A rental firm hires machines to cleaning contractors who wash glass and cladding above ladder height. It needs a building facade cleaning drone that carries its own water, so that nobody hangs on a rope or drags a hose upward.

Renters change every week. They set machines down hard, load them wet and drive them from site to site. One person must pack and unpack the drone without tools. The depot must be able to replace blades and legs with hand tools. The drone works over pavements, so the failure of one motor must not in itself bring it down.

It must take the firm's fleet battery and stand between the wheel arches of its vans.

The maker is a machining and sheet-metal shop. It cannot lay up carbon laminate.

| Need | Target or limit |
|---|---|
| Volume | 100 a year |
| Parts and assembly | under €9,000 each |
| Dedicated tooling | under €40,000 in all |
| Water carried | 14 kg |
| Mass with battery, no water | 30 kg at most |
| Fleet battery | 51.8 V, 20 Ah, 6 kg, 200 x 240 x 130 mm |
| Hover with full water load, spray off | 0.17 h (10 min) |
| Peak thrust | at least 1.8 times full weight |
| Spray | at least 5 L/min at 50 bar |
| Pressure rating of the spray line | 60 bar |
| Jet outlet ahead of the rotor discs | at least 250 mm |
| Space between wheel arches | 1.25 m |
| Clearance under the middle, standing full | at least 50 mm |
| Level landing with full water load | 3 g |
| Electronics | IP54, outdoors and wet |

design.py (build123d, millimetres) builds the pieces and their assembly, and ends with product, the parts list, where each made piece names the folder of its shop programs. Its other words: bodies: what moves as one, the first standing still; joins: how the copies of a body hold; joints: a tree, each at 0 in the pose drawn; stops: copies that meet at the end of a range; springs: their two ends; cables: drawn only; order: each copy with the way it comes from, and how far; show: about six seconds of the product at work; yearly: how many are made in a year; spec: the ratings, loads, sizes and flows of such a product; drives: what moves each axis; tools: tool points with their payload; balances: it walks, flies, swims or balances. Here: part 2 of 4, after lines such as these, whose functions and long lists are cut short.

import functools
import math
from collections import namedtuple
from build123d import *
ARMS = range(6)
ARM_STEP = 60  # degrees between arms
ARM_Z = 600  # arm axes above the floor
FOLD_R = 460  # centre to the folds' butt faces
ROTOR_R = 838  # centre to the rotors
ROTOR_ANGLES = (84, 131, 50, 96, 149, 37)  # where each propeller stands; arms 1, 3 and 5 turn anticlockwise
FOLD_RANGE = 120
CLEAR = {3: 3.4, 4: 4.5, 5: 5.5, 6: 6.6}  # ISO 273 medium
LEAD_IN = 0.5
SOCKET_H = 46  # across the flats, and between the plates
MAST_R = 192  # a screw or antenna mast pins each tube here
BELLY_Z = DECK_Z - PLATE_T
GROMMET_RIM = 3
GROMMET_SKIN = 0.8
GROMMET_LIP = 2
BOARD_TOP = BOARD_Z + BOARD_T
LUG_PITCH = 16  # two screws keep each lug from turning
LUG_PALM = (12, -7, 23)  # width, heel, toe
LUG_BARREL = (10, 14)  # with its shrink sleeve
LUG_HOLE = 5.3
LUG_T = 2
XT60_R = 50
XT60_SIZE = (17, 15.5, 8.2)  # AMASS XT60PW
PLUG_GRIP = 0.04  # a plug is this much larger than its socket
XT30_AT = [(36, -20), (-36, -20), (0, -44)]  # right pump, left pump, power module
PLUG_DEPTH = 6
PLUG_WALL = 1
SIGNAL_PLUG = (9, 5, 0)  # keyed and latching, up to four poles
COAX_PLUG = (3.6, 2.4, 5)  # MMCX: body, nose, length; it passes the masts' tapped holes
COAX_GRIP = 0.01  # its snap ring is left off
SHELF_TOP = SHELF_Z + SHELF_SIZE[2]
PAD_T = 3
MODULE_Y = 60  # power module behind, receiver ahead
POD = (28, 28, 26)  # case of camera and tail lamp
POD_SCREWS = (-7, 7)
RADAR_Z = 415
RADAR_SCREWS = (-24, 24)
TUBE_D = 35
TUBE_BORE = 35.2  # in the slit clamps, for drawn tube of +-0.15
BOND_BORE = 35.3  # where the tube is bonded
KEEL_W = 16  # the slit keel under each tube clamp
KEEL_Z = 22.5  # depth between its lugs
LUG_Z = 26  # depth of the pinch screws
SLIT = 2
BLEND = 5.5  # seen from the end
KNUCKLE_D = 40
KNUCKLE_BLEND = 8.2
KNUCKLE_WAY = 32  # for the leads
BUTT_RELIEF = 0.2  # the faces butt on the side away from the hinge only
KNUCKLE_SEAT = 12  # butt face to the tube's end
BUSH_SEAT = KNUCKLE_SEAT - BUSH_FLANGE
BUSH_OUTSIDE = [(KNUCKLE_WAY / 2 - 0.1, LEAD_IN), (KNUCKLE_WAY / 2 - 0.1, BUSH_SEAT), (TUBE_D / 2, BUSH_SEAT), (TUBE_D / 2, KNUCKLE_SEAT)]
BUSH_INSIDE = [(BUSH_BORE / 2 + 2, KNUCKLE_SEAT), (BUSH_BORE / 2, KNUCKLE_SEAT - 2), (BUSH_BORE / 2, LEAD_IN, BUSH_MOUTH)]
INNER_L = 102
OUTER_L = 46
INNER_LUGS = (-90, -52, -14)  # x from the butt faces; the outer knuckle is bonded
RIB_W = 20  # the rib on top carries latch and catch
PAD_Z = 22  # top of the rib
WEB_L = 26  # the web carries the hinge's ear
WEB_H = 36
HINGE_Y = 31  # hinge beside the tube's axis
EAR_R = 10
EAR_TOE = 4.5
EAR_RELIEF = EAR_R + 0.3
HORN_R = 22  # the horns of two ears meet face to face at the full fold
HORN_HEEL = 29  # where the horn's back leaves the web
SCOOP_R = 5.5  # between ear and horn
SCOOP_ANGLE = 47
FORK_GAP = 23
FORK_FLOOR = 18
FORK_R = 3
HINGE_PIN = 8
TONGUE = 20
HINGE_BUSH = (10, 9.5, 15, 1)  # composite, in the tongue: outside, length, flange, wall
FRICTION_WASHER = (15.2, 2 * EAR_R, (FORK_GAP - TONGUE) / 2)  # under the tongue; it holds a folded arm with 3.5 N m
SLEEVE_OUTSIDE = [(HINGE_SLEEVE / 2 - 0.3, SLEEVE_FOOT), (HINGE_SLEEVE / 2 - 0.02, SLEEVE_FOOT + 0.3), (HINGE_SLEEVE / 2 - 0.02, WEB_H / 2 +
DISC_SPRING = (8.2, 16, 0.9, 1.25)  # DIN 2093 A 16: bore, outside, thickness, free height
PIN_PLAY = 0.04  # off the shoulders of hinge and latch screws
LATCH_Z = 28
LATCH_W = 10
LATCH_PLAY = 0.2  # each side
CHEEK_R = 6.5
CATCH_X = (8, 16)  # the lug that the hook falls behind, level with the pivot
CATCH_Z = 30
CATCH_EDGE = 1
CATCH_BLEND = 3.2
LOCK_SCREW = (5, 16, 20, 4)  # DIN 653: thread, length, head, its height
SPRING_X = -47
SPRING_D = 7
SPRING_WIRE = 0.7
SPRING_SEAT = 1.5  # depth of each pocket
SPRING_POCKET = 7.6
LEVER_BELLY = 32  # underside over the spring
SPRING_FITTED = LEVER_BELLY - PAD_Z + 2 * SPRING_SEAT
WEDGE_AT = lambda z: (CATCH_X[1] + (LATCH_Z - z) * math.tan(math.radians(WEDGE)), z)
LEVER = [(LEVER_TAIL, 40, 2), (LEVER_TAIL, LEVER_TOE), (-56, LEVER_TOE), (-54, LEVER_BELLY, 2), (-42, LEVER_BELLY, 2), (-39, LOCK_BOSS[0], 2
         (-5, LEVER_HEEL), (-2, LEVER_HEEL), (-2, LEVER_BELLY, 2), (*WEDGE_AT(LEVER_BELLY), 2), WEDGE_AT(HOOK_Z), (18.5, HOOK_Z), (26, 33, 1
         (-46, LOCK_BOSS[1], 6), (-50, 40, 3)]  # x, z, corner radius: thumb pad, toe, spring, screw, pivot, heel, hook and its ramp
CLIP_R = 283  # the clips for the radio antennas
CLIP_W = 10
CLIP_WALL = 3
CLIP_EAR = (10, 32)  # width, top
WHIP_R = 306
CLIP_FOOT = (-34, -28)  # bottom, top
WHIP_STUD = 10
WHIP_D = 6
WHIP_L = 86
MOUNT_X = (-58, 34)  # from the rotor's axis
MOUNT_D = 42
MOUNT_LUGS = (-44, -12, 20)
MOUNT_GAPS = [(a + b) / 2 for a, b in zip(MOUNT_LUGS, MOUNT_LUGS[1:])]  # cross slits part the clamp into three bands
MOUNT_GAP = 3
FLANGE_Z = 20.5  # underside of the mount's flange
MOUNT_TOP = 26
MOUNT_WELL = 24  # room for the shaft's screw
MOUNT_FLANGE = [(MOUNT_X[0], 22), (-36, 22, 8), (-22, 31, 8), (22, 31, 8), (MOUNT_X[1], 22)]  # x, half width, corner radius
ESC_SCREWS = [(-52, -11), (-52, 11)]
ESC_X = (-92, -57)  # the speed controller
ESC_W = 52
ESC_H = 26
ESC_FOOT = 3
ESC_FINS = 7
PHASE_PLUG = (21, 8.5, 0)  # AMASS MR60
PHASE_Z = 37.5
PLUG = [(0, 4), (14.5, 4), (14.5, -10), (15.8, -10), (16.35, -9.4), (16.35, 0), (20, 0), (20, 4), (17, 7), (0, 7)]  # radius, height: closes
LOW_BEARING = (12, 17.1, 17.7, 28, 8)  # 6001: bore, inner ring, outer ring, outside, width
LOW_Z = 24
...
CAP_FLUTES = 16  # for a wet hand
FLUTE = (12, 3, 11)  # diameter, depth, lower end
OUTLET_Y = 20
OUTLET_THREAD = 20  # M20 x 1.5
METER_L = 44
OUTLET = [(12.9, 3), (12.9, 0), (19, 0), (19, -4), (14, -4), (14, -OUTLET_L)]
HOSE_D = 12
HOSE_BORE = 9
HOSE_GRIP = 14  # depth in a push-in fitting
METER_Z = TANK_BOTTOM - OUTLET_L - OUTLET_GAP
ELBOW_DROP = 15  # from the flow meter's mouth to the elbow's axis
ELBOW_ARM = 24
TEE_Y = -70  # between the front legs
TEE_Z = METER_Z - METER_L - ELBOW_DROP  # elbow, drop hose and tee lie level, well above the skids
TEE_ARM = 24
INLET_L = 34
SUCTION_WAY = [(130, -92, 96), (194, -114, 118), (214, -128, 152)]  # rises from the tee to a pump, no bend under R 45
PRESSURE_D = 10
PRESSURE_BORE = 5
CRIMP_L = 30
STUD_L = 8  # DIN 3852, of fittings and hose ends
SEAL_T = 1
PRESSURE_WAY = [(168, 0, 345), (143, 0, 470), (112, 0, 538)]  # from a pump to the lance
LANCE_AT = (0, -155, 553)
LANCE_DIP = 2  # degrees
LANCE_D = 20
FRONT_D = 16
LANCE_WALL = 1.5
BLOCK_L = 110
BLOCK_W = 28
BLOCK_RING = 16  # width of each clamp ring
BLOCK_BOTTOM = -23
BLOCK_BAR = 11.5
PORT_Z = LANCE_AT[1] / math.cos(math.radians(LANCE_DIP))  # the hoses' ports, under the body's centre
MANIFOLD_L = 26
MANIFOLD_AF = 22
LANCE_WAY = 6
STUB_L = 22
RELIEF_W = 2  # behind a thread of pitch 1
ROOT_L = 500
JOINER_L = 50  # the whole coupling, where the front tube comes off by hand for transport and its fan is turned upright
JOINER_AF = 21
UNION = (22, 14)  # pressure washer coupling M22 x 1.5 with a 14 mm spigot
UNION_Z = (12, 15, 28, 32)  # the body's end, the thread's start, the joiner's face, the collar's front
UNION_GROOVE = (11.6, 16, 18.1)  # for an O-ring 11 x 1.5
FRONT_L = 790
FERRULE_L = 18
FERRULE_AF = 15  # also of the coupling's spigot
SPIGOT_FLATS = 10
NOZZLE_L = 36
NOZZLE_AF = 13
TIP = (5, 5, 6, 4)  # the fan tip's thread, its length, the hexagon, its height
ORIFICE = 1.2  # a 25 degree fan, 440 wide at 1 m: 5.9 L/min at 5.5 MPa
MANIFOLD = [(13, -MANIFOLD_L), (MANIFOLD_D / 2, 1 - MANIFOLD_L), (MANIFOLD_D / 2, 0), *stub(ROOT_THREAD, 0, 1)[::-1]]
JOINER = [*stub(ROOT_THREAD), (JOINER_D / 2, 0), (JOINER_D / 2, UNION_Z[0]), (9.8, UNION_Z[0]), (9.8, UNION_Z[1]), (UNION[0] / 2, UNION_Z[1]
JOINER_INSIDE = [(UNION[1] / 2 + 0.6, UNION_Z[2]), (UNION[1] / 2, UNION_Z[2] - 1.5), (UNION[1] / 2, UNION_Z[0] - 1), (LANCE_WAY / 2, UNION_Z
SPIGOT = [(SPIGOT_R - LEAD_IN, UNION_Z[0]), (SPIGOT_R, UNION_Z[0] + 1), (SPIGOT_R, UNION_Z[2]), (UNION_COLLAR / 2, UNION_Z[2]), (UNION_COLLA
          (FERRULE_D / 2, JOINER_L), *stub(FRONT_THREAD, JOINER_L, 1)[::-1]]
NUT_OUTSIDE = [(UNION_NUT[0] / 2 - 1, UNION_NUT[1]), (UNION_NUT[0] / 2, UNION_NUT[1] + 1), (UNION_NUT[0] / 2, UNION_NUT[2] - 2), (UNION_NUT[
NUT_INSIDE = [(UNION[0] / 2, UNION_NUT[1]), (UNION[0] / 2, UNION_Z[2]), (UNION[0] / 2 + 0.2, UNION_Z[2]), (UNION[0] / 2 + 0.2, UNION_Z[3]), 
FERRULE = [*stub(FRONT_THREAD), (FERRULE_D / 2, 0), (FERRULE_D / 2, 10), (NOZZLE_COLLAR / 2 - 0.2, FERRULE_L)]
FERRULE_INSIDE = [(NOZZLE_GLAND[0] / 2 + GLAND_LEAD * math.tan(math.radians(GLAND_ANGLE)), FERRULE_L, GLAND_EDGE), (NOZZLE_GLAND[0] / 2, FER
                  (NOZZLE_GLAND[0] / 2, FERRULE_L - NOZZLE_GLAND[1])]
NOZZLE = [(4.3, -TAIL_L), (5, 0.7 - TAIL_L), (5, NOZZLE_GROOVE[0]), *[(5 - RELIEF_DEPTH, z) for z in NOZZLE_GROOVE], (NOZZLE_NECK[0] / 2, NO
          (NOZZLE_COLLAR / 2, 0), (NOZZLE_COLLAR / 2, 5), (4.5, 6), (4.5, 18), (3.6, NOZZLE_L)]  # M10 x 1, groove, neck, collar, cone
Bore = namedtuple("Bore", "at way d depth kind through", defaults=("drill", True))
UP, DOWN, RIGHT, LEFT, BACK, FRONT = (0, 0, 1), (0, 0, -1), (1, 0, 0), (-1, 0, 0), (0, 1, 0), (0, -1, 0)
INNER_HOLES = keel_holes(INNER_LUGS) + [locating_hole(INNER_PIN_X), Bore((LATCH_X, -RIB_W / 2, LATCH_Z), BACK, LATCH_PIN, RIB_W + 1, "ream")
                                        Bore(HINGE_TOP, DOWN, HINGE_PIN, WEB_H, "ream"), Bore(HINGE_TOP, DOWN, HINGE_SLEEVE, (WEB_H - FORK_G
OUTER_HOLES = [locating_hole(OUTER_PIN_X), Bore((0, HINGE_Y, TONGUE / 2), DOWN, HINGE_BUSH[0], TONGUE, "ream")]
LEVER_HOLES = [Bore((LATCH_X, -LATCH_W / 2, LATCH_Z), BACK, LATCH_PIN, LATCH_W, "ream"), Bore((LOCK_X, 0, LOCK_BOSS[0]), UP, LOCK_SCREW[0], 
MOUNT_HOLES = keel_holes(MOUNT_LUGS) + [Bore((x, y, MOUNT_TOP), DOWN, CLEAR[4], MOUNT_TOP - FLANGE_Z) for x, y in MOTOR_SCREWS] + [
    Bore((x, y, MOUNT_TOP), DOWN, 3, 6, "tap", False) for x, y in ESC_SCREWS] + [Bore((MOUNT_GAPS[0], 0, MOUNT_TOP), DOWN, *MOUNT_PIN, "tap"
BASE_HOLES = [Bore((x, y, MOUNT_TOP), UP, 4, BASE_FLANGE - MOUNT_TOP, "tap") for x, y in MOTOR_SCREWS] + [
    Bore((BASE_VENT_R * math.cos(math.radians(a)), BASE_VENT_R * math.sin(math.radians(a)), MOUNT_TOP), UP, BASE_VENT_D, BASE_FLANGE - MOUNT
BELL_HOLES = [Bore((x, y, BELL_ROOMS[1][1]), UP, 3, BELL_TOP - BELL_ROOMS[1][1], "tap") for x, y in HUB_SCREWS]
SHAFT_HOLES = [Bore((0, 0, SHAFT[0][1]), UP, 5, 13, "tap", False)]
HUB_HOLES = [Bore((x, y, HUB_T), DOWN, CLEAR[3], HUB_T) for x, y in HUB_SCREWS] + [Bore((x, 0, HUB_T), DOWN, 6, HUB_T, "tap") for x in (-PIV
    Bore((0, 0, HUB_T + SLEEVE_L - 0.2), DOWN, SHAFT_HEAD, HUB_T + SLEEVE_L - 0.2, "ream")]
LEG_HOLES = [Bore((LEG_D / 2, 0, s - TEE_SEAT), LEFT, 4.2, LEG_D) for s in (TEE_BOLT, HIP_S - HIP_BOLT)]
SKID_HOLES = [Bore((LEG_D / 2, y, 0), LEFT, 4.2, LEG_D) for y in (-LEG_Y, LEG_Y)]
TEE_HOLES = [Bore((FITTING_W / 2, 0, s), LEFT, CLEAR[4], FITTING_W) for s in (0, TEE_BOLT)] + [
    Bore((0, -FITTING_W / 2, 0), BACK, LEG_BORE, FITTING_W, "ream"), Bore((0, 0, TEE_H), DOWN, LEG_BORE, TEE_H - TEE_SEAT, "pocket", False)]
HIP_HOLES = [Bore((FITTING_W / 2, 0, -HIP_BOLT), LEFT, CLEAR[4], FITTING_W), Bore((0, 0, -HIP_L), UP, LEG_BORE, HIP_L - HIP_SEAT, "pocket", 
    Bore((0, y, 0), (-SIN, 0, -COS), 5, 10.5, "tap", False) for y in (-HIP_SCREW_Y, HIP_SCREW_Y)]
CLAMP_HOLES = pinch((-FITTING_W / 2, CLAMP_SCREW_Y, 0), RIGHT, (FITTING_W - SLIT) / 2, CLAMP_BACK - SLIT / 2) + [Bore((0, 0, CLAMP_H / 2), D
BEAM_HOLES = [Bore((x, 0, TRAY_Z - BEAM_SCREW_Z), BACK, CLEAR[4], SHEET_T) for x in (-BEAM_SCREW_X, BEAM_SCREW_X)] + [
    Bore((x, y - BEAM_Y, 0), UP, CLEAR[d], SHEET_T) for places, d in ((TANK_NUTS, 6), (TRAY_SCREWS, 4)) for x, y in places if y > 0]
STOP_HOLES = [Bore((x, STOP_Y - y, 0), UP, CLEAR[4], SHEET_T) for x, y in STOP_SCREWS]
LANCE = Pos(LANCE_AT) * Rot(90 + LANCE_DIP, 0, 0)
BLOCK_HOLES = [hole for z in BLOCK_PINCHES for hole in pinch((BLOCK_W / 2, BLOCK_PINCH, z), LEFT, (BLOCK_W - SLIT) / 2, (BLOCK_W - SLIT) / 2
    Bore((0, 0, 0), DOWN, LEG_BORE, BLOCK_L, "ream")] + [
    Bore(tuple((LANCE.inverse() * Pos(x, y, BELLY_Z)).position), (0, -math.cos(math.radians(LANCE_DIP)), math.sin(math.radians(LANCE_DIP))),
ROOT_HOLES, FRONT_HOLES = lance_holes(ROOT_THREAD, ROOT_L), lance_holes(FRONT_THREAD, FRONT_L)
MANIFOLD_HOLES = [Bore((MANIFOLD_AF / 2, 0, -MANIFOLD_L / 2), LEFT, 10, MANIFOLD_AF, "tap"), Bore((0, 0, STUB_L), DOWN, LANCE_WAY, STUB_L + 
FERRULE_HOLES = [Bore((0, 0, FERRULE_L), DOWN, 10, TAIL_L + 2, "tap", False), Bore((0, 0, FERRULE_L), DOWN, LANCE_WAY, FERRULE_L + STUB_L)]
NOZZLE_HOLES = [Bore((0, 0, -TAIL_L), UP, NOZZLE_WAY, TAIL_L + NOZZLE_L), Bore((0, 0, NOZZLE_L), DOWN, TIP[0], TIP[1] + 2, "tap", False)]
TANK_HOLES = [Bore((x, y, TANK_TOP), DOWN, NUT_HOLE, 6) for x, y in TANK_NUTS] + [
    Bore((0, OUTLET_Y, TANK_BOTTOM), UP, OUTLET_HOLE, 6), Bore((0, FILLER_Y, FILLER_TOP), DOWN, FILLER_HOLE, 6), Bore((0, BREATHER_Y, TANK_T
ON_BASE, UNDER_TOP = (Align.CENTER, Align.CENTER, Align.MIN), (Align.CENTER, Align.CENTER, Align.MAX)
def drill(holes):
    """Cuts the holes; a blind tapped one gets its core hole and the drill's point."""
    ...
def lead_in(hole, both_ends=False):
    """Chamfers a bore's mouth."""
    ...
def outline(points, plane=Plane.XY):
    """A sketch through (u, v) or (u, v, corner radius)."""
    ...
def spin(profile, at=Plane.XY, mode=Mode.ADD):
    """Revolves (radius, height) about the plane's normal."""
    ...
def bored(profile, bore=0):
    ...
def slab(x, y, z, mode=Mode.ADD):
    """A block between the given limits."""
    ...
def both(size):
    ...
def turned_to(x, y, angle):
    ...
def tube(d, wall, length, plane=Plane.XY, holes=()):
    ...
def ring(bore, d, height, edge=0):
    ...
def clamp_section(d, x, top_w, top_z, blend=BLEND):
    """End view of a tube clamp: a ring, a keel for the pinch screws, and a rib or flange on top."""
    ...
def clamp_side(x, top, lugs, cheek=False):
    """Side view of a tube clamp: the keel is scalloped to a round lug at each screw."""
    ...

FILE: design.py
def tube_seat(mouth, way, depth, d=TUBE_BORE):
    """The bore that takes an arm tube, with its lead-in."""
    spin([(0, 0), (d / 2 + LEAD_IN, 0), (d / 2, LEAD_IN), (d / 2, depth), (0, depth)], Plane((mouth, 0, 0), z_dir=way), Mode.SUBTRACT)


def hinge_web(way, rib_top):
    """The web and ear of a knuckle whose sleeve lies toward way (1 or -1) along x. The horn's face lies on the line that halves the full fold."""
    polar = lambda r, angle, dy=0: (way * r * math.cos(math.radians(angle)), HINGE_Y + r * math.sin(math.radians(angle)) + dy)
    face, scoop, root = 90 - FOLD_RANGE / 2, EAR_R + SCOOP_R, HINGE_Y - EAR_R
    along, off = (scoop * part(math.radians(SCOOP_ANGLE - face)) for part in (math.cos, math.sin))
    tangent, foot, tip = polar(EAR_R, SCOOP_ANGLE), polar(along + math.sqrt(SCOOP_R ** 2 - off ** 2), face), polar(HORN_R, face)
    with BuildPart() as web:
        extrude(outline([(0, rib_top), (RIB_W / 2, rib_top), (RIB_W / 2, WEB_H / 2, BLEND), (tip[1] + 1, WEB_H / 2), (tip[1] + 1, -WEB_H / 2), (KEEL_W / 2, -WEB_H / 2, BLEND),
                         (KEEL_W / 2, -LUG_Z), (0, -LUG_Z)], Plane.YZ), WEB_L, both=True)
        with BuildSketch():
            with BuildLine():
                ThreePointArc(tangent, polar(scoop, SCOOP_ANGLE, -SCOOP_R), foot)
                Polyline(foot, tip, (way * WEB_L, HORN_HEEL), (way * WEB_L, 0), (0, 0), (0, root), (way * (EAR_TOE - EAR_R), root))
                RadiusArc((way * (EAR_TOE - EAR_R), root), (-way * EAR_R, root + EAR_TOE), way * EAR_TOE)
                Line((-way * EAR_R, root + EAR_TOE), (-way * EAR_R, HINGE_Y))
                ThreePointArc((-way * EAR_R, HINGE_Y), (0, HINGE_Y + EAR_R), tangent)
            make_face()
        extrude(amount=WEB_H, both=True, mode=Mode.INTERSECT)
    return web.part


def fork_relief(low, high):
    """Clears the other knuckle's ear between two heights."""
    extrude(outline([(FORK_FLOOR, low, FORK_R), (50, low), (50, high), (FORK_FLOOR, high, FORK_R)], Plane.YZ), EAR_RELIEF, both=True, mode=Mode.SUBTRACT)


def butt_face(way):
    """The cable way with its chamfer, and the relief beside the hinge."""
    slab((0, way * BUTT_RELIEF), (0, HINGE_Y - EAR_R), both(80), Mode.SUBTRACT)
    tube_seat(0, (way, 0, 0), KNUCKLE_SEAT, KNUCKLE_WAY)


def make_inner_knuckle():
    top = LATCH_Z + CHEEK_R + 1
    web = hinge_web(-1, top)
    with BuildPart() as knuckle:
        extrude(clamp_section(KNUCKLE_D, -INNER_L, RIB_W, (0, top), KNUCKLE_BLEND), INNER_L)
        add(web)
        extrude(clamp_side((-INNER_L, 0), PAD_Z, INNER_LUGS, cheek=True), 50, both=True, mode=Mode.INTERSECT)
        fork_relief(*both(FORK_GAP))
        slab((-INNER_L, 0), both(LATCH_W + 2 * LATCH_PLAY), (PAD_Z, top), Mode.SUBTRACT)
        tube_seat(-INNER_L, RIGHT, INNER_L - BUSH_SEAT)
        butt_face(-1)
        drill([Bore((SPRING_X, 0, PAD_Z), DOWN, SPRING_POCKET, SPRING_SEAT), *INNER_HOLES])
        lead_in(INNER_HOLES[-1])
        slab((-INNER_L, 0), both(SLIT), (-40, 0), Mode.SUBTRACT)
    return knuckle.part


def make_outer_knuckle():
    web, below = hinge_web(1, CATCH_Z), CATCH_Z - CATCH_EDGE
    before = [(0, PAD_Z), (CATCH_X[0], PAD_Z), (CATCH_X[0], below), (CATCH_X[0] + CATCH_EDGE, CATCH_Z), (0, CATCH_Z)]
    behind = [(OUTER_L, PAD_Z), (*WEDGE_AT(PAD_Z), CATCH_BLEND), WEDGE_AT(below), (WEDGE_AT(below)[0] - CATCH_EDGE, CATCH_Z), (OUTER_L, CATCH_Z)]
    with BuildPart() as knuckle:
        extrude(clamp_section(KNUCKLE_D, 0, RIB_W, (0, CATCH_Z), KNUCKLE_BLEND), OUTER_L)
        add(web)
        split(bisect_by=Plane.XY.offset(-KEEL_Z))
        fork_relief(TONGUE / 2, 30)
        fork_relief(-30, -TONGUE / 2)
        for corners in (before, behind):  # the rib is cut down to the catch
            extrude(outline(corners, Plane.XZ), KNUCKLE_D / 2, both=True, mode=Mode.SUBTRACT)
        tube_seat(OUTER_L, LEFT, OUTER_L - BUSH_SEAT, BOND_BORE)
        butt_face(1)
        drill(OUTER_HOLES)
        lead_in(OUTER_HOLES[-1], both_ends=True)
    return knuckle.part


def make_fold_bush():
    return turned(BUSH_OUTSIDE + BUSH_INSIDE)


def make_hinge_sleeve():
    return turned(bored(SLEEVE_OUTSIDE, HINGE_PIN))


def make_friction_washer():
    return ring(*FRICTION_WASHER)


def make_latch_lever():
    with BuildPart() as lever:
        extrude(outline(LEVER, Plane.XZ), LATCH_W / 2, both=True)
        drill([Bore((SPRING_X, 0, LEVER_BELLY), UP, SPRING_POCKET, SPRING_SEAT), *LEVER_HOLES])
    return lever.part


def make_latch_spring():
    return tube(SPRING_D, SPRING_WIRE, SPRING_FITTED)


def make_motor_mount():
    with BuildPart() as mount:
        extrude(clamp_section(MOUNT_D, MOUNT_X[0], 2 * MOUNT_FLANGE[2][1], (FLANGE_Z, MOUNT_TOP)), MOUNT_X[1] - MOUNT_X[0])
        extrude(clamp_side(MOUNT_X, MOUNT_TOP + 1, MOUNT_LUGS), 50, both=True, mode=Mode.INTERSECT)
        extrude(outline(MOUNT_FLANGE + [(x, -y, *r) for x, y, *r in MOUNT_FLANGE[::-1]]), 50, both=True, mode=Mode.INTERSECT)
        tube_seat(MOUNT_X[0], RIGHT, MOUNT_X[1] - MOUNT_X[0])
        drill([Bore((0, 0, MOUNT_TOP), DOWN, SPIGOT_D, SPIGOT_SEAT), Bore((0, 0, MOUNT_TOP), DOWN, MOUNT_WELL, MOUNT_TOP), *MOUNT_HOLES])
        slab(MOUNT_X, both(SLIT), (-40, 0), Mode.SUBTRACT)
        with Locations([(x, 0, 0) for x in MOUNT_GAPS]):
            Box(MOUNT_GAP, 2 * MOUNT_D, MOUNT_D, align=UNDER_TOP, mode=Mode.SUBTRACT)
    return mount.part


def turned(profile, holes=()):
    with BuildPart() as part:
        spin(profile)
        drill(holes)
    return part.part


def make_arm_plug():
    return turned(PLUG)


def make_antenna_clip():
    reach = WHIP_R - CLIP_R
    with BuildPart() as clip:
        Cylinder(TUBE_D / 2 + CLIP_WALL, CLIP_W, rotation=(0, 90, 0))
        slab(both(CLIP_W), both(CLIP_EAR[0] + SLIT), (CLIP_FOOT[0], CLIP_EAR[1]))
        with BuildSketch(Plane.XY.offset(CLIP_FOOT[0])):
            SlotCenterPoint((reach / 2 + 0.5, 0), (reach, 0), CLIP_EAR[0] + SLIT)
        extrude(amount=CLIP_FOOT[1] - CLIP_FOOT[0])
        Cylinder(TUBE_BORE / 2, CLIP_W, rotation=(0, 90, 0), mode=Mode.SUBTRACT)
        slab(both(CLIP_W), both(SLIT), (0, CLIP_EAR[1]), Mode.SUBTRACT)
        drill([Bore((0, -10, LUG_Z), BACK, CLEAR[3], 20), Bore((reach, 0, CLIP_FOOT[0]), UP, CLEAR[6], CLIP_FOOT[1] - CLIP_FOOT[0])])
    return clip.part


# ---- Motor and propeller
def make_motor_base():
    return turned(BASE_OUTSIDE + BASE_INSIDE[::-1], BASE_HOLES)


def make_motor_bell():
    with BuildPart() as bell:
        spin(BELL_OUTSIDE + BELL_INSIDE[::-1])
        for d, z in BELL_ROOMS:
            spin([(BELL_NOSE / 2, BELL_Z), (d / 2, BELL_Z), (d / 2, z), (BELL_NOSE / 2, z)], mode=Mode.SUBTRACT)
        with BuildSketch(Plane.XY.offset(BELL_TOP)):
            with BuildLine(mode=Mode.PRIVATE) as middle:
                CenterArc((0, 0), VENT_R, -VENT_ARC / 2, VENT_ARC)
            with PolarLocations(0, 6):
                SlotArc(middle.wire(), VENT_W)
        extrude(amount=BELL_ROOMS[1][1] - BELL_TOP, mode=Mode.SUBTRACT)
        drill(BELL_HOLES)
    return bell.part

def make_motor_shaft():
    return turned(bored(SHAFT), SHAFT_HOLES)


def make_bearing_spacer():
    return ring(SPACER_BORE, SPACER_D, TOP_Z - LOW_Z - LOW_BEARING[4])


def make_stator():
    with BuildPart() as stator:
        with BuildSketch():
            Circle(STATOR_D / 2)
            Circle(STATOR_BORE / 2, mode=Mode.SUBTRACT)
            with PolarLocations(STATOR_D / 2, SLOTS, 180 / SLOTS):
                Rectangle(6, 1.6, mode=Mode.SUBTRACT)
        extrude(amount=STATOR_H)
        chamfer([face.inner_wires()[0].edge() for face in stator.faces().filter_by(Axis.Z)], LEAD_IN)
        with Locations((0, 0, STATOR_H / 2)), PolarLocations(31.5, SLOTS):  # coils
            Box(11, 4, STATOR_H + 8)
    return stator.part


def make_magnet_ring():
    with BuildPart() as rotor:
        band, high = SKIRT_Z - RING_Z, BELL_Z - RING_Z - EDGE
        spin(bored([(RING_D / 2 - 1, 0), (RING_D / 2, 1), (RING_D / 2, band), (RING_REBATE / 2, band), (RING_REBATE / 2, high)], RING_BORE))
        with Locations((0, 0, 1)), PolarLocations(STATOR_D / 2 + 1.5, MAGNETS):
            Box(2, 4.8, STATOR_H - 1, align=ON_BASE)
    return rotor.part


def make_hub():
    with BuildPart() as hub:
        with BuildSketch() as foot:
            SlotCenterToCenter(2 * PIVOT_X, HUB_W)
            RectangleRounded(*HUB_PAD, 4)
            fillet([v for v in foot.vertices() if abs(abs(v.X) - HUB_PAD[0] / 2) + abs(abs(v.Y) - HUB_W / 2) < 1e-4], 3.5)
        extrude(amount=HUB_T)
        with BuildSketch(Plane.XY.offset(HUB_T)):  # the block that stops the blades
            Rectangle(2 * PIVOT_X - HUB_W, HUB_STOP_W)
            with Locations((-PIVOT_X, 0), (PIVOT_X, 0)):
                Circle(HUB_W / 2 + 0.5, mode=Mode.SUBTRACT)
        extrude(amount=SLEEVE_L - 0.2)
        drill(HUB_HOLES)
    return hub.part


def make_hub_strap():
    with BuildPart() as strap:
        with BuildSketch():
            SlotCenterToCenter(2 * PIVOT_X, HUB_W - 2)
            with Locations((-PIVOT_X, 0), (PIVOT_X, 0)):
                Circle(CLEAR[6] / 2, mode=Mode.SUBTRACT)
        extrude(amount=STRAP_T)
    return strap.part


def blade_section(hand, span, chord, thick, angle, ahead):
    """A cambered aerofoil whose nose lies toward hand * y; at the root it is nearly an ellipse."""
    root, points = max(0, 1 - (span - BLADE[0][0]) / 40), []
    for side, stations in ((1, (1, 0.8, 0.55, 0.3, 0.12, 0.03, 0)), (-1, (0.03, 0.12, 0.3, 0.55, 0.8, 1))):
        for t in stations:
            half = thick * ((1 - root) * 1.3 * math.sqrt(t) * (1 - t) + root * math.sqrt(t * (1 - t))) + 0.3 * t
            y, z = turned_to((ahead - t) * chord, (1 - root) * 0.14 * chord * (t * (1 - t) - 0.15) + side * half, angle)
            points.append((hand * y, z))
    with BuildSketch(Plane.YZ.offset(span)) as section:
        with BuildLine():
            Spline(points)
            Line(points[-1], points[0])
        make_face()
    return section.sketch


def make_blade(hand):
    sections = [blade_section(hand, *row) for row in BLADE]
    with BuildPart() as blade:
        loft(sections)
        extrude(outline([(-HUB_W / 2, -HUB_W / 2, HUB_W / 2 - 0.1), (22, -HUB_W / 2, 4), (22, HUB_W / 2, 4), (-HUB_W / 2, HUB_W / 2, HUB_W / 2 - 0.1)]), ROOT_T / 2, both=True)
        Cylinder(SLEEVE_D / 2 + 0.1, 2 * ROOT_T, mode=Mode.SUBTRACT)
    return blade.part


# ---- Landing gear
def make_leg():
    return tube(LEG_D, LEG_WALL, LEG_L, holes=LEG_HOLES)


def make_skid():
    return tube(LEG_D, LEG_WALL, SKID_L, Plane.ZX.offset(-SKID_L / 2), SKID_HOLES)


def make_skid_sleeve():
    return ring(FOAM_BORE, FOAM_D, FOAM_L)


def make_skid_tee():
    with BuildPart() as tee:
        Cylinder(FITTING_W / 2, FITTING_W, rotation=(90, 0, 0))
        Box(FITTING_W, FITTING_W, TEE_SHOULDER, align=ON_BASE)
        with BuildSketch(Plane.XY.offset(TEE_SHOULDER)):
            RectangleRounded(FITTING_W, FITTING_W, FITTING_R)
        extrude(amount=TEE_H - TEE_SHOULDER)
        drill(TEE_HOLES)
        lead_in(TEE_HOLES[2], both_ends=True)
        lead_in(TEE_HOLES[3])
    return tee.part


def make_leg_socket():
    with BuildPart() as socket:
        with BuildSketch(Plane.XY.offset(-HIP_L)):
            RectangleRounded(FITTING_W, FITTING_W, FITTING_R)
        extrude(amount=HIP_L - HIP_HEAD)
        with BuildSketch(Plane.XY.offset(-HIP_HEAD)):
            RectangleRounded(FITTING_W, HIP_HEAD_W, FITTING_R + 3)
        extrude(amount=2 * HIP_HEAD)
        split(bisect_by=Plane((0, 0, 0), z_dir=(SIN, 0, COS)), keep=Keep.BOTTOM)
        drill(HIP_HOLES)
        lead_in(HIP_HOLES[1])
    return socket.part


def make_leg_clamp():
    half = FITTING_W / 2
    with BuildPart() as clamp:
        with BuildSketch() as shape:
            Circle(half)
            add(outline([(-half, 0), (CLAMP_BACK, 0), (CLAMP_BACK, CLAMP_EAR, 2), (-half, CLAMP_EAR, 2)]))
            fillet(shape.vertices().sort_by_distance((CLAMP_BACK, half - 3, 0))[0], BLEND)
        extrude(amount=CLAMP_H / 2, both=True)
        drill(CLAMP_HOLES)
        lead_in(CLAMP_HOLES[-1], both_ends=True)
        slab(both(SLIT), (0, CLAMP_EAR), both(CLAMP_H), Mode.SUBTRACT)
    return clamp.part


def flange_section(plane, angle, length):
    """A bend that leaves a sheet at the plane's origin along its x, turns toward its y, and runs on straight."""
    spot = lambda radius, a, run=0: (radius * math.sin(a) + run * math.cos(a), BEND_R - radius * math.cos(a) + run * math.sin(a))
    turn, far = math.radians(angle), BEND_R + SHEET_T
    with BuildSketch(plane) as section:
        with BuildLine():
            for radius in (BEND_R, far):
                ThreePointArc(spot(radius, 0), spot(radius, turn / 2), spot(radius, turn))
            Line(spot(BEND_R, 0), spot(far, 0))
            Polyline(spot(BEND_R, turn), spot(BEND_R, turn, length), spot(far, turn, length), spot(far, turn))
        make_face()
    return section.sketch


def side_frame(turn):
    """One side of the landing gear: z up the legs, y along the skid, x outward."""
    return Rot(0, 0, turn) * Pos(SKID_X, 0, SKID_Z) * Rot(0, -SPLAY, 0)


SIDES = [side_frame(0), side_frame(180)]
TRAY_EDGE = [(RADAR_FLANGE[0] / 2, TRAY_Y[0] - 6), (RADAR_FLANGE[0] / 2, TRAY_Y[0], 3), (APRON_X, TRAY_Y[0], 3), (APRON_X, TRAY_Y[0] - 6), (TRAY_HALF, TRAY_Y[0] - 6), (TRAY_HALF, TRAY_Y[1])]
BELT_SLOTS, BELT_SLOT = [(side * (BATTERY[0] + BELT_T) / 2, y) for side in (-1, 1) for y in BELT_Y], (BELT_W + 7, 5)
RADAR_Y = TRAY_EDGE[0][1] - BEND_R - SHEET_T


def angle_bar(leg, length, holes):
    with BuildPart() as bar:
        extrude(outline([(0, 0), (leg, 0), (leg, SHEET_T), (SHEET_T, SHEET_T), (SHEET_T, leg), (0, leg)], Plane.YZ), length / 2, both=True)
        drill(holes)
    return bar.part


def make_cross_beam():
    return angle_bar(BEAM, BEAM_L, BEAM_HOLES)


def make_battery_stop():
    return angle_bar(*STOP, STOP_HOLES)


def make_socket_holder():  # its foot straddles a leg clamp
    with BuildPart() as holder:
        slab((-HOLDER_FOOT, 3), (-8, HOLDER_Y - 1), both(CLAMP_H + 8))
        slab((0, 3), (-8, HOLDER_Y), both(CLAMP_H + 0.3), Mode.SUBTRACT)
        with BuildSketch(Plane.YZ), Locations((HOLDER_Y + 5, 0)):
            RectangleRounded(MAIN_PLUG[2], MAIN_PLUG[0] - 8, 4)
        extrude(amount=-HOLDER_T)
        drill([Bore((0, 0, 0), LEFT, CLEAR[4], HOLDER_FOOT)] + [Bore((0, HOLDER_Y + along, z), LEFT, CLEAR[3], HOLDER_T) for z, along in MAIN_SCREWS])
    return holder.part


def tray_floor():
    with BuildPart() as floor:
        with BuildSketch():
            add(outline(TRAY_EDGE + [(-x, *rest) for x, *rest in TRAY_EDGE[::-1]]))
            with Locations(TRAY_WINDOWS):
                RectangleRounded(*TRAY_WINDOW, mode=Mode.SUBTRACT)
            with Locations(TANK_NUTS):
                Circle(CLEAR[6] / 2, mode=Mode.SUBTRACT)
            with Locations(TRAY_SCREWS + STOP_SCREWS):
                Circle(CLEAR[4] / 2, mode=Mode.SUBTRACT)
            with Locations(BELT_SLOTS):
                SlotOverall(*BELT_SLOT, rotation=90, mode=Mode.SUBTRACT)
        extrude(amount=SHEET_T)
    return floor.part


def make_battery_tray():
    with BuildPart() as tray:
        add(tray_floor())
        extrude(flange_section(Plane((0, TRAY_EDGE[0][1], SHEET_T), FRONT, LEFT), 90, RADAR_FLANGE[1]), RADAR_FLANGE[0] / 2, both=True)
        extrude(flange_section(Plane((0, TRAY_Y[1], SHEET_T), BACK, RIGHT), 90, TRAY_LIP), TRAY_HALF, both=True)
        for x in both(APRON_X + TRAY_HALF):
            extrude(flange_section(Plane((x, TRAY_EDGE[0][1], 0), FRONT, RIGHT), 90, APRON_L), (TRAY_HALF - APRON_X) / 2, both=True)
        drill([Bore((x, RADAR_Y, RADAR_Z - TRAY_Z), BACK, CLEAR[4], SHEET_T) for x in RADAR_SCREWS])
    return tray.part


def make_pump_plate():
    with BuildPart() as plate:
        with BuildSketch():
            RectangleRounded(*PUMP_PLATE, 10)
            with Locations([(y, s - PUMP_PLATE_S) for y in both(2 * (LEG_Y - CLAMP_SCREW_Y)) for s in PUMP_CLAMP_S] + [(y, s - PUMP_PLATE_S) for y, s in PUMP_SCREWS]):
                Circle(CLEAR[4] / 2, mode=Mode.SUBTRACT)
            with Locations(PUMP_WINDOWS):
                SlotOverall(*PUMP_SLOT, rotation=90, mode=Mode.SUBTRACT)
        extrude(amount=SHEET_T)
    return plate.part


def make_battery_pad():
    with BuildPart() as pad:
        with BuildSketch():
            SlotOverall(*BATTERY_PAD[:2], rotation=90)
        extrude(amount=BATTERY_PAD[2])
    return pad.part


# ---- Tank
@functools.cache
def tank_body(wall):
    """Belly, deck, saddle and filler column; with a wall, the room inside them."""
    bodies = []
    for corners in (TANK_BELLY, TANK_DECK, TANK_SADDLE):
        with BuildPart() as hull:
            ConvexPolyhedron([(side * x, y, z) for x, y, z in corners for side in (-1, 1)])
            offset(amount=TANK_ROUND - wall)
        bodies.append(hull.part)
    with BuildPart() as column:
        with Locations((0, FILLER_Y, FILLER_TOP - wall)):
            Cylinder(FILLER_D / 2 - wall, FILLER_TOP - TANK_BOTTOM, align=UNDER_TOP, rotation=(0, 0, 90))
        split(bisect_by=Plane((0, FILLER_Y, FILLER_FOOT), z_dir=Vector(UP).rotate(Axis.X, -FILLER_SLOPE)).offset(wall))
        fillet([edge for edge in column.edges() if edge.geom_type != GeomType.LINE], TANK_ROUND - wall)
    with BuildPart() as body:
        add([*bodies, column.part])
        with Locations([(0, y, TANK_TOP - CHANNEL_DEPTH + CHANNEL_R) for y in BELT_Y]):
            Cylinder(CHANNEL_R + wall, 400, rotation=(0, 90, 0), mode=Mode.SUBTRACT)
    return body.part


def make_tank():
    outside, room = tank_body(0), tank_body(TANK_WALL)
    with BuildPart() as tank:
        add(outside)
        add(room, mode=Mode.SUBTRACT)
        drill(TANK_HOLES)
    return tank.part


def make_filler_neck():
    return turned(bored(NECK_OUTSIDE, NECK_BORE))


CAP_OUTSIDE = [(CAP_D / 2 - 1, CAP_Z), (CAP_D / 2, CAP_Z + 1), (CAP_D / 2, CAP_TOP - CAP_CROWN), (CAP_D / 2 - CAP_CROWN, CAP_TOP)]
CAP_INSIDE = [(NECK_THREAD / 2, CAP_Z), (NECK_THREAD / 2, CAP_ROOF - 5), (NECK_THREAD / 2 + 0.5, CAP_ROOF - 5), (NECK_THREAD / 2 + 0.5, CAP_ROOF), (VENT_HOLE / 2, CAP_ROOF)]


def make_filler_cap():
    d, depth, foot = FLUTE
    with BuildPart() as cap:
        spin(CAP_OUTSIDE + CAP_DISH + CAP_INSIDE[::-1])
        with Locations((0, 0, foot)), PolarLocations((CAP_D + d) / 2 - depth, CAP_FLUTES, 180 / CAP_FLUTES):
            Cylinder(d / 2, CAP_TOP, align=ON_BASE, mode=Mode.SUBTRACT)
    return cap.part


def make_cap_gasket():
    return ring(NECK_BORE, NECK_THREAD + 1.08, GASKET_T)


def make_outlet_boss():  # tapped M20 x 1.5
    return turned(bored(OUTLET, OUTLET_THREAD))


def make_lance_block():
    top = lambda z: (BELLY_Z - LANCE_AT[2] + z * math.sin(math.radians(LANCE_DIP))) / math.cos(math.radians(LANCE_DIP))
    side = [(top(0), 0), (BLOCK_BOTTOM, 0, 4), (BLOCK_BOTTOM, -BLOCK_RING, 4), (BLOCK_BAR, -BLOCK_RING, BLEND + 1), (BLOCK_BAR, BLOCK_RING - BLOCK_L, BLEND + 1),
            (BLOCK_BOTTOM, BLOCK_RING - BLOCK_L, 4), (BLOCK_BOTTOM, -BLOCK_L, 4), (top(-BLOCK_L), -BLOCK_L)]
    with BuildPart() as block:
        extrude(outline(side, Plane.YZ), BLOCK_W / 2, both=True)
        drill(BLOCK_HOLES)
        lead_in(BLOCK_HOLES[4])
        slab(both(SLIT), (BLOCK_BOTTOM, 0), (-BLOCK_L, 0), Mode.SUBTRACT)
    return block.part


def make_lance_root():
    return tube(LANCE_D, LANCE_WALL, ROOT_L, holes=ROOT_HOLES)


def make_lance_tube():
    return tube(FRONT_D, LANCE_WALL, FRONT_L, holes=FRONT_HOLES)


def flats(across, z):
    """Two spanner flats between two heights."""
    for side in (-1, 1):
        slab((side * across / 2, side * across), both(2 * across), z, Mode.SUBTRACT)


def make_lance_manifold():
    with BuildPart() as manifold:
        spin(bored(MANIFOLD))
        flats(MANIFOLD_AF, (-MANIFOLD_L, 0))
        drill(MANIFOLD_HOLES)
    return manifold.part


def make_lance_joiner():
    with BuildPart() as joiner:
        spin([(LANCE_WAY / 2, -STUB_L), *JOINER, *JOINER_INSIDE])
        flats(JOINER_AF, (0, UNION_Z[0]))
    return joiner.part


def make_coupling_spigot():
    d, back, front = UNION_GROOVE
    with BuildPart() as spigot:
        spin(bored(SPIGOT, LANCE_WAY))
        spin(bored([(UNION[1], back), (UNION[1], front)], d), mode=Mode.SUBTRACT)
        flats(FERRULE_AF, (JOINER_L - SPIGOT_FLATS, JOINER_L))
    return spigot.part


def make_coupling_nut():
    return turned(NUT_OUTSIDE + NUT_INSIDE[::-1])


def make_lance_ferrule():
    with BuildPart() as ferrule:
        spin(bored(FERRULE + FERRULE_INSIDE))
        flats(FERRULE_AF, (RELIEF_W, FERRULE_L))
        drill(FERRULE_HOLES)
    return ferrule.part


def make_nozzle():
    with BuildPart() as nozzle:
        spin(bored(NOZZLE))
        flats(NOZZLE_AF, (0, NOZZLE_L))
        drill(NOZZLE_HOLES)
    return nozzle.part


# ---- Bought parts, to their catalogue sizes
def screw(d, length, button=False):
    """ISO 4762, or ISO 7380 with a button head."""
    head, high, key = {3: (5.7, 1.65, 2), 4: (7.6, 2.2, 2.5), 5: (9.5, 2.75, 3), 6: (10.5, 3.3, 4)}[d] if button else {3: (5.5, 3, 2.5), 4: (7, 4, 3), 5: (8.5, 5, 4), 6: (10, 6, 5)}[d]
    crown = [(head / 2, 0.15 * high), (0.4 * head, 0.65 * high), (0.27 * head, high)] if button else [(head / 2, 0.9 * high), (0.45 * head, high)]
    with BuildPart() as part:
        spin([(0, -length), (0.38 * d, -length), (d / 2, 0.12 * d - length), (d / 2, 0), (head / 2, 0), *crown, (0, high)])
        with BuildSketch(Plane.XY.offset(high)):
            RegularPolygon(key / 2, 6, major_radius=False)
        extrude(amount=-0.55 * high, mode=Mode.SUBTRACT)
    return part.part


def shoulder_screw(d, length, m, tail, head, high, key):
    """ISO 7379; z = 0 lies under the head."""
    r, end = (d - PIN_PLAY) / 2, -length - tail
    with BuildPart() as part:
        spin([(0, end), (0.38 * m, end), (m / 2, end + 0.12 * m), (m / 2, -length), (r - 0.2, -length), (r, 0.2 - length), (r, 0), (head / 2, 0), (head / 2, 0.9 * high), (0.45 * head, high), (0, high)])
        with BuildSketch(Plane.XY.offset(high)):
            RegularPolygon(key / 2, 6, major_radius=False)
        extrude(amount=-0.6 * high, mode=Mode.SUBTRACT)
    return part.part


def set_screw(d, length):
    """ISO 4026; z = 0 lies on its top."""
    with BuildPart() as part:
        spin([(0, -length), (0.38 * d, -length), (d / 2, 0.12 * d - length), (d / 2, 0), (0, 0)])
        with BuildSketch():
            RegularPolygon(d / 4, 6, major_radius=False)
        extrude(amount=-0.6 * d, mode=Mode.SUBTRACT)
    return part.part


def dowel(d, length):
    return turned(bored([(0.4 * d, 0), (d / 2, 0.1 * d), (d / 2, length - 0.1 * d), (0.4 * d, length)]))


def o_ring(bore, cord):
    with BuildPart() as part:
        Torus((bore + cord) / 2, cord / 2)
    return part.part


def make_lock_screw():
    d, length, head, high = LOCK_SCREW
    with BuildPart() as part:
        spin(bored([(d / 2 - LEAD_IN, -length), (d / 2, LEAD_IN - length), (d / 2, 0), (head / 2 - LEAD_IN, 0), (head / 2, LEAD_IN), (head / 2, high - LEAD_IN), (head / 2 - LEAD_IN, high)]))
        with PolarLocations(head / 2, 24, 7.5):
            Box(0.6, 0.6, high, rotation=(0, 0, 45), align=ON_BASE, mode=Mode.SUBTRACT)
    return part.part


def make_hinge_bush():
    """z = 0 lies under the flange."""
    d, length, flange, wall = HINGE_BUSH
    return turned(bored([(d / 2 - 0.2, wall - length), (d / 2 + 0.015, wall - length + 0.6), (d / 2 + 0.015, 0), (flange / 2, 0), (flange / 2, wall)], HINGE_PIN))


def make_disc_spring():  # drawn free
    bore, d, thick, high = DISC_SPRING
    return turned([(d / 2, 0), (d / 2, thick), (bore / 2, high), (bore / 2, high - thick)])


def make_curved_washer():  # drawn free
    bore, d, thick, high = CURVED_WASHER
    with BuildPart() as washer:
        with BuildSketch(Plane.XZ):
            with BuildLine():
                for lift in (0, thick):
                    ThreePointArc((-d / 2, lift), (0, high - thick + lift), (d / 2, lift))
                for x in both(d):
                    Line((x, 0), (x, thick))
            make_face()
        extrude(amount=d, both=True)
        add(ring(bore, d - 0.1, high + 1), mode=Mode.INTERSECT)
    return washer.part


def make_fan_tip():
    """A V across a domed way opens the lens that spreads the jet."""
    d, length, across, high = TIP
    with BuildPart() as tip:
        hexagon(across, 0, high)
        spin(bored([(d / 2 - LEAD_IN, -length), (d / 2, LEAD_IN - length), (d / 2, 0)]))
        spin([(0, -length), (1.5, -length), (1.5, 0), (0.8, 1), (0.8, high - 1, 0.7), (0, high - 1)], mode=Mode.SUBTRACT)
        extrude(outline([(0, high - 2), (ORIFICE * 0.75, high), (-ORIFICE * 0.75, high)], Plane.XZ), across, both=True, mode=Mode.SUBTRACT)
    return tip.part


def hexagon(across, z0, z1):
    with BuildSketch(Plane.XY.offset(z0)) as flats:
        RegularPolygon(across / 2, 6, major_radius=False)
    extrude(flats.sketch, z1 - z0)


def nut(d, across, high, collar=0):
    with BuildPart() as part:
        hexagon(across, 0, high)
        if collar:
            Cylinder(0.47 * across, collar, align=ON_BASE)
        Cylinder(d / 2, 4 * high, mode=Mode.SUBTRACT)
    return part.part


def make_tank_spacer():
    with BuildPart() as spacer:
        hexagon(10, 0, TANK_SPACER)
        spin(bored([(2.4, -TANK_STUD), (3, 0.6 - TANK_STUD), (3, 0)]))
        drill([Bore((0, 0, TANK_SPACER), DOWN, 6, 12, "tap", False)])
    return spacer.part


def keyed(width, height):
    """Two corners are cut off, so that a plug enters one way only."""
    w, h = width / 2, height / 2
    return [(-w, -h), (w - h / 2, -h), (w, -h / 2), (w, h / 2), (w - h / 2, h), (-w, h)]


def recess(size, mouth, depth=PLUG_DEPTH, wall=PLUG_WALL):
    """The socket for a keyed plug."""
    extrude(outline(keyed(*(side - 2 * wall for side in size[:2])), mouth), depth, dir=-mouth.z_dir, mode=Mode.SUBTRACT)


def case(size, corner=4, holes=(), sockets=(), coax=(), plug=SIGNAL_PLUG):
    with BuildPart() as part:
        Box(*size, align=ON_BASE)
        fillet(part.edges().filter_by(Axis.Z), corner)
        chamfer(part.faces().sort_by(Axis.Z)[-1].edges(), min(1, corner / 2))
        drill([*holes, *[Bore(mouth.origin, -mouth.z_dir, COAX_PLUG[1], PLUG_DEPTH / 2) for mouth in coax]])
        for mouth in sockets:
            recess(plug, mouth)
    return part.part


def make_speed_controller():
    with BuildPart() as esc:
        slab(ESC_X, both(ESC_W), (0, ESC_H))
        fillet(esc.edges().filter_by(Axis.Z), 4)
        with Locations((sum(ESC_X) / 2, 0, ESC_H)), GridLocations(0, ESC_W / (ESC_FINS + 1), 1, ESC_FINS):
            Box(ESC_W, 3, 8, mode=Mode.SUBTRACT)
        slab((ESC_X[1], ESC_SCREWS[0][0] + 5), both(34), (0, ESC_FOOT))
        drill([Bore((x, y, 0), UP, CLEAR[3], ESC_FOOT) for x, y in ESC_SCREWS])
        recess(PHASE_PLUG, Plane((ESC_X[1], 0, PHASE_Z - MOUNT_TOP), BACK, RIGHT))
    return esc.part


def make_mast_antenna(high, d):
    return turned([(1.5, -8), (3, -8), (3, 0), (6.5, 0), (6.5, 10), (4.5, 14), (4.5, high - 5), (9, high), (d / 2, high), (d / 2, high + 5), (d / 2 - 7, high + 11), (0, high + 12), (0, high), (1.5, high)])


def make_whip():
    return turned(bored([(2, -WHIP_L), (WHIP_D / 2, 2 - WHIP_L), (WHIP_D / 2, -18), (5, -14), (5, 0), (3, 0), (3, WHIP_STUD)]))


def make_pod(lens):
    with BuildPart() as pod:
        add(case(POD, 4, [Bore((0, y, 0), UP, 3, 7, "pocket", False) for y in POD_SCREWS]))
        with Locations(Plane((0, POD[1] / 2, POD[2] / 2 + 2), z_dir=BACK)):
            Cone(lens / 2, lens / 2 - 1.5, 6, align=ON_BASE)
    return pod.part


def make_battery():
    with BuildPart() as battery:
        Box(*BATTERY, align=ON_BASE)
        chamfer(battery.edges().filter_by(Axis.Y, reverse=True), 6)
        with Locations([(0, side * BATTERY[1] / 2, z) for side in (-1, 1) for z in range(20, 120, 18)]):  # cooling ribs
            Box(BATTERY[0] - 40, 4, 6, mode=Mode.SUBTRACT)
        with Locations((0, BATTERY[1] / 2 - 30, BATTERY[2])):  # handle
            Box(120, 20, 24, align=ON_BASE)
            Box(96, 20, 16, align=ON_BASE, mode=Mode.SUBTRACT)
    return battery.part


def make_battery_strap():
    high = BATTERY_Z + BATTERY[2] - TRAY_Z
    with BuildPart() as strap:
        with BuildSketch(Plane.XZ), Locations((0, high / 2)):
            RectangleRounded(BATTERY[0] + 2 * BELT_T, high + 2 * BELT_T, BELT_T)
            Rectangle(BATTERY[0], high, mode=Mode.SUBTRACT)
        extrude(amount=BELT_W / 2, both=True)
    return strap.part


def make_battery_socket():
    shell = make_connector(MAIN_PLUG, 0, MAIN_PLUG_DEPTH, MAIN_PLUG_WALL)
    with BuildPart() as socket:
        add(shell)
        drill([Bore((x, MAIN_PLUG[1] / 2, z), FRONT, 3, 6, "pocket", False) for x, z in MAIN_SCREWS])
    return socket.part

def make_cable_lug():
    (width, heel, toe), (d, length) = LUG_PALM, LUG_BARREL
    with BuildPart() as lug:
        with BuildSketch():
            add(outline([(-width / 2, heel, 3), (width / 2, heel, 3), (width / 2, toe + 3), (-width / 2, toe + 3)]))
            with Locations((0, 0), (0, LUG_PITCH)):
                Circle(LUG_HOLE / 2, mode=Mode.SUBTRACT)
        extrude(amount=LUG_T)
        with Locations(Plane((0, toe, d / 2 + 0.5), z_dir=BACK)):
            Cylinder(d / 2, length, align=ON_BASE)
    return lug.part


def make_connector(size, plug=0, depth=PLUG_DEPTH, wall=PLUG_WALL):
    """A keyed socket, or with a length the plug that enters it; the mouth looks along z. The contacts are left off."""
    mouth = Plane.XY.offset(size[2])
    with BuildPart() as part:
        extrude(outline(keyed(*size[:2]), mouth), plug or -size[2], dir=UP)
        if plug:
            extrude(outline(keyed(*(side - 2 * wall + PLUG_GRIP for side in size[:2])), mouth), depth, dir=DOWN)
        else:
            recess(size, mouth, depth, wall)
    return part.part


def make_antenna_plug():
    """Its nose is a slit sleeve that springs in the socket."""
    d, nose, length = COAX_PLUG
    r, tip = (nose + COAX_GRIP) / 2, -PLUG_DEPTH / 2
    with BuildPart() as plug:
        spin([(0, 0), (r - 0.2, 0), (r - 0.2, tip), (r, tip), (r, 0), (d / 2, 0), (d / 2, length), (0, length)])
        slab(both(0.4), both(d), (tip, 0), Mode.SUBTRACT)
    return plug.part


def make_grommet(hole, bore, panel):
    """Blind; z = 0 lies on the panel's outer face. The leads pierce its skin and are sealed in with silicone, which is left off."""
    rim, skin = hole / 2 + GROMMET_RIM, GROMMET_LIP - GROMMET_SKIN
    return turned([(0, GROMMET_LIP), (rim, GROMMET_LIP), (rim, 0), (hole / 2, 0), (hole / 2, -panel), (rim, -panel), (rim, -panel - GROMMET_LIP), (bore / 2, -panel - GROMMET_LIP), (bore / 2, skin), (0, skin)])


def make_bush(hole, bore, head):
    """A rubber bush for a hole in an arm tube, slit to go round the leads; z = 0 lies on the tube's crest."""
    foot = -3 - hole / 8
    return turned(bored([(hole / 2 - 0.5, foot), (hole / 2 + 0.2, foot + 1), (hole / 2 + 0.2, 0), (hole / 2 + 2, 0), (hole / 2 + 2, head)], bore))


def make_tank_nut():  # drawn before its neck is folded into a collar behind the wall
    neck, floor = NUT_THREAD
    return turned([(0, floor - 2), (NUT_HOLE / 2, floor - 2), (NUT_HOLE / 2, 0), (6.5, 0), (6.5, NUT_HEAD), (3.6, NUT_HEAD), (3.6, neck), (3, neck), (3, floor), (0, floor)])


def make_vent(hole, wall):
    """A valve in a rubber stem whose barb snaps behind the wall."""
    r = hole / 2 + 0.1
    return turned([(0, -wall - 5), (r - 0.6, -wall - 5), (r + 0.6, -wall - 1), (r + 0.6, -wall), (r, -wall), (r, 0), (r + 2.5, 0), (r + 2.5, 2), (r + 1, 3), (hole / 4, 3), (hole / 4, -wall), (0, -wall)])


def make_cable_tie():
    """Drawn round a leg and the leads on its inner side."""
    leads, wrap = -TIE_X - LEG_D / 2, math.acos((LEG_D + TIE_X) / -TIE_X)
    with BuildPart() as tie:
        for grown, mode in ((1.3, Mode.ADD), (0, Mode.SUBTRACT)):
            flank = lambda x, r, side: (x - (r + grown) * math.cos(wrap), side * (r + grown) * math.sin(wrap))
            with BuildSketch():
                with BuildLine():
                    ThreePointArc(flank(0, LEG_D / 2, 1), (LEG_D / 2 + grown, 0), flank(0, LEG_D / 2, -1))
                    ThreePointArc(flank(TIE_X, leads, 1), (TIE_X - leads - grown, 0), flank(TIE_X, leads, -1))
                    for side in (-1, 1):
                        Line(flank(0, LEG_D / 2, side), flank(TIE_X, leads, side))
                make_face()
            extrude(amount=2.4, both=True, mode=mode)
    return tie.part


def make_pump():
    """Motor below, three-plunger head above; a G1/4 inlet on each side, the M10 x 1 outlet on top."""
    with BuildPart() as pump:
        spin([(0, PUMP_S[0]), (PUMP_D / 2 - 4, PUMP_S[0]), (PUMP_D / 2, PUMP_S[0] + 4), (PUMP_D / 2, PUMP_HEAD_S), (0, PUMP_HEAD_S)])
        with BuildSketch(Plane.XY.offset(PUMP_HEAD_S)):
            RectangleRounded(PUMP_HEAD, PUMP_HEAD, 12)
        extrude(amount=PUMP_S[1] - PUMP_HEAD_S)
        slab((PLATE_X - PUMP_X - PUMP_FOOT, PLATE_X - PUMP_X), both(64), (PUMP_SCREWS[0][1] - 8, PUMP_SCREWS[1][1] + 8))
        drill([Bore((PLATE_X - PUMP_X, y, s), LEFT, 4, PUMP_FOOT) for y, s in PUMP_SCREWS])
        drill([Bore((0, side * PUMP_HEAD / 2, PUMP_INLET_S), (0, -side, 0), d, deep) for side in (-1, 1) for d, deep in ((13.16, 10), (8, PUMP_HEAD / 2))])
        drill([Bore((0, 0, PUMP_S[1]), DOWN, 10, 10), Bore((0, 0, PUMP_S[1]), DOWN, PRESSURE_BORE, PUMP_S[1] - PUMP_INLET_S)])
    return pump.part


def fitting(thread, across, barrel, length, hose=0, way=0):
    """A hexagon with a male thread under it; the hose sits HOSE_GRIP deep in its barrel."""
    with BuildPart() as part:
        hexagon(across, 0, 5)
        spin([(0, -STUD_L), (thread / 2, -STUD_L), (thread / 2, 0), (barrel / 2, 0), (barrel / 2, length - 1), (barrel / 2 - 1, length), (0, length)])
        if hose:
            drill([Bore((0, 0, length), DOWN, hose, HOSE_GRIP), Bore((0, 0, length), DOWN, way, length + STUD_L)])
    return part.part


def make_flow_meter():
    return turned([(6, 10), (10, 10), (10, 0), (14, 0), (14, -6), (17, -8), (17, -26), (10, -30), (10, -METER_L), (HOSE_D / 2, -METER_L), (HOSE_D / 2, HOSE_GRIP - METER_L),
                   (HOSE_BORE / 2, HOSE_GRIP - METER_L), (HOSE_BORE / 2, 0), (6, 0)])


def make_strainer():
    with BuildPart() as strainer:
        spin([(5, -8), (6, -8), (6, 0), (8, 0), (8, 36), (0, 36), (0, 35), (7, 35), (7, 1), (5, 1)])
        with Locations((0, 0, 21)), PolarLocations(7.5, 6):  # windows behind the mesh
            Box(4, 4, 22, mode=Mode.SUBTRACT)
    return strainer.part


def make_hose_elbow():
    """Its stem plugs into a 12 mm push-in port as a tube does; its own port faces forward."""
    with BuildPart() as elbow:
        spin([(0, -10), (10, -10, 3), (10, ELBOW_ARM), (0, ELBOW_ARM)], Plane.XZ)
        Cylinder(HOSE_D / 2, ELBOW_DROP + HOSE_GRIP, align=ON_BASE)
        drill([Bore((0, -ELBOW_ARM, 0), BACK, d, deep) for d, deep in ((HOSE_D, HOSE_GRIP), (HOSE_BORE, ELBOW_ARM + HOSE_D / 2))])
        drill([Bore((0, 0, 0), UP, HOSE_BORE, ELBOW_DROP + HOSE_GRIP)])
    return elbow.part


def make_hose_tee():
    with BuildPart() as tee:
        Cylinder(10, 2 * TEE_ARM, rotation=(0, 90, 0))
        Cylinder(9.5, TEE_ARM, align=ON_BASE)
        drill([Bore(tuple(Vector(way) * -TEE_ARM), way, d, deep) for way in (LEFT, RIGHT, DOWN) for d, deep in ((HOSE_D, HOSE_GRIP), (HOSE_BORE, TEE_ARM))])
    return tee.part


def hose(d, bore, start, leaves, way, end, arrives):
    """A hose from one mouth to another; both ends run straight into their fittings."""
    start, leaves, end, arrives = map(Vector, (start, leaves, end, arrives))
    with BuildPart() as part:
        with BuildLine() as path:
            Line(start - leaves * HOSE_GRIP, start + leaves * 4)
            Spline(start + leaves * 4, *way, end - arrives * 4, tangents=(leaves, arrives))
            Line(end - arrives * 4, end + arrives * HOSE_GRIP)
        with BuildSketch(Plane(start - leaves * HOSE_GRIP, z_dir=leaves)):
            Circle(d / 2)
            Circle(bore / 2, mode=Mode.SUBTRACT)
        sweep(path=path.wire())
    return part.part


def make_suction_hose(side):
    inlet = (SIDES[0] * Pos(PUMP_X, -PUMP_HEAD / 2 - INLET_L, PUMP_INLET_S)).position
    return hose(HOSE_D, HOSE_BORE, (side * TEE_ARM, TEE_Y, TEE_Z), (side, 0, 0), [(side * x, y, z) for x, y, z in SUCTION_WAY], (side * inlet.X, inlet.Y, inlet.Z), BACK)


def make_pressure_hose():
    outlet, port = SIDES[0] * Pos(PUMP_X, 0, PUMP_S[1] + SEAL_T + CRIMP_L), LANCE * Pos(MANIFOLD_AF / 2 + SEAL_T + CRIMP_L, 0, PORT_Z)
    return hose(PRESSURE_D, PRESSURE_BORE, outlet.position, (-SIN, 0, COS), PRESSURE_WAY, port.position, LEFT)


# ---- Places
def aim(at, way):
    """A place whose z looks along way: a screw's head, a nut's top."""
    return Plane(tuple(at), z_dir=way).location


def each(frames, *places):
    return [frame * place for frame in frames for place in places]


def on(points, z, way=UP):
    return [aim((x, y, z), way) for x, y in points]


ROOTS = [Pos(0, 0, ARM_Z) * Rot(0, 0, ARM_STEP * k) for k in ARMS]
FOLDS, MOTORS = each(ROOTS, Pos(FOLD_R, 0, 0)), each(ROOTS, Pos(ROTOR_R, 0, 0))
ROTORS = [motor * Rot(0, 0, ROTOR_ANGLES[k] - ARM_STEP * k) for k, motor in enumerate(MOTORS)]
PIVOTS = each(ROTORS, Pos(PIVOT_X, 0, 0), Rot(0, 0, 180) * Pos(PIVOT_X, 0, 0))
LEGS = each(SIDES, Pos(0, -LEG_Y, 0), Pos(0, LEG_Y, 0))
SKID_ENDS = each(SIDES, aim((0, -SKID_L / 2, 0), FRONT), aim((0, SKID_L / 2, 0), BACK))
CLAMPS = each(SIDES, *[Pos(0, y, s) * Rot(turn, 0, 0) for s in PUMP_CLAMP_S for y, turn in ((-LEG_Y, 0), (LEG_Y, 180))],
              *[Plane((0, end * LEG_Y, BEAM_S), (0, -end, 0), (0, 0, -end)).location for end in (-1, 1)]) + [LEGS[1] * Pos(0, 0, PLUG_S)]
TIED_LEGS = (0, 3, 2)  # right pump, left pump, flow meter
TIES = [LEGS[i] * Pos(0, 0, TIE_S) for i in TIED_LEGS]
HINGES = each(FOLDS, Pos(0, HINGE_Y, 0))
CROSS_BOLTS = each(LEGS, *[Pos(0, 0, s) for s in (0, TEE_BOLT, HIP_S - HIP_BOLT)])
PUMPS = each(SIDES, Pos(PUMP_X, 0, 0))
PUMP_FRONTS, PUMP_BACKS = ([pump * aim((0, way * side * PUMP_HEAD / 2, PUMP_INLET_S), (0, way * side, 0)) for pump, side in zip(PUMPS, (1, -1))] for way in (-1, 1))
PORTS = each(PUMPS, Pos(0, 0, PUMP_S[1])) + [LANCE * aim((side * MANIFOLD_AF / 2, 0, PORT_Z), (side, 0, 0)) for side in (1, -1)]
FILLER, METER = Pos(0, FILLER_Y, FILLER_TOP), Pos(0, OUTLET_Y, METER_Z)
MAST_FEET, CLIPS = each(ROOTS, Pos(MAST_R, 0, SOCKET_H / 2)), each(ROOTS[::3], Pos(CLIP_R, 0, 0))
XT60S = [Rot(0, 0, ARM_STEP * k) * Plane((XT60_R, 0, BOARD_TOP + XT60_SIZE[2] / 2), BACK, RIGHT).location for k in ARMS]
XT30S = [Pos(x, y, BOARD_TOP) for x, y in XT30_AT]
ISOLATOR = CLAMPS[-1] * Pos(-FITTING_W / 2, CLAMP_SCREW_Y, 0)
MAIN_SOCKET = ISOLATOR * Plane((-HOLDER_T - MAIN_PLUG[1] / 2, HOLDER_Y, 0), UP, BACK).location
WHIP_PORT = aim((WHIP_R - CLIP_R, -TUBE_D / 2, 0), FRONT)
CONTROLLER_AT, RECEIVER_AT, POWER_MODULE_AT = Pos(0, 0, SHELF_TOP + PAD_T), Pos(0, -MODULE_Y, SHELF_TOP), Pos(0, MODULE_Y, SHELF_TOP)
SIDE_PORT = lambda size, side, y, z: Plane((side * size[0] / 2, y, z), BACK, (side, 0, 0))
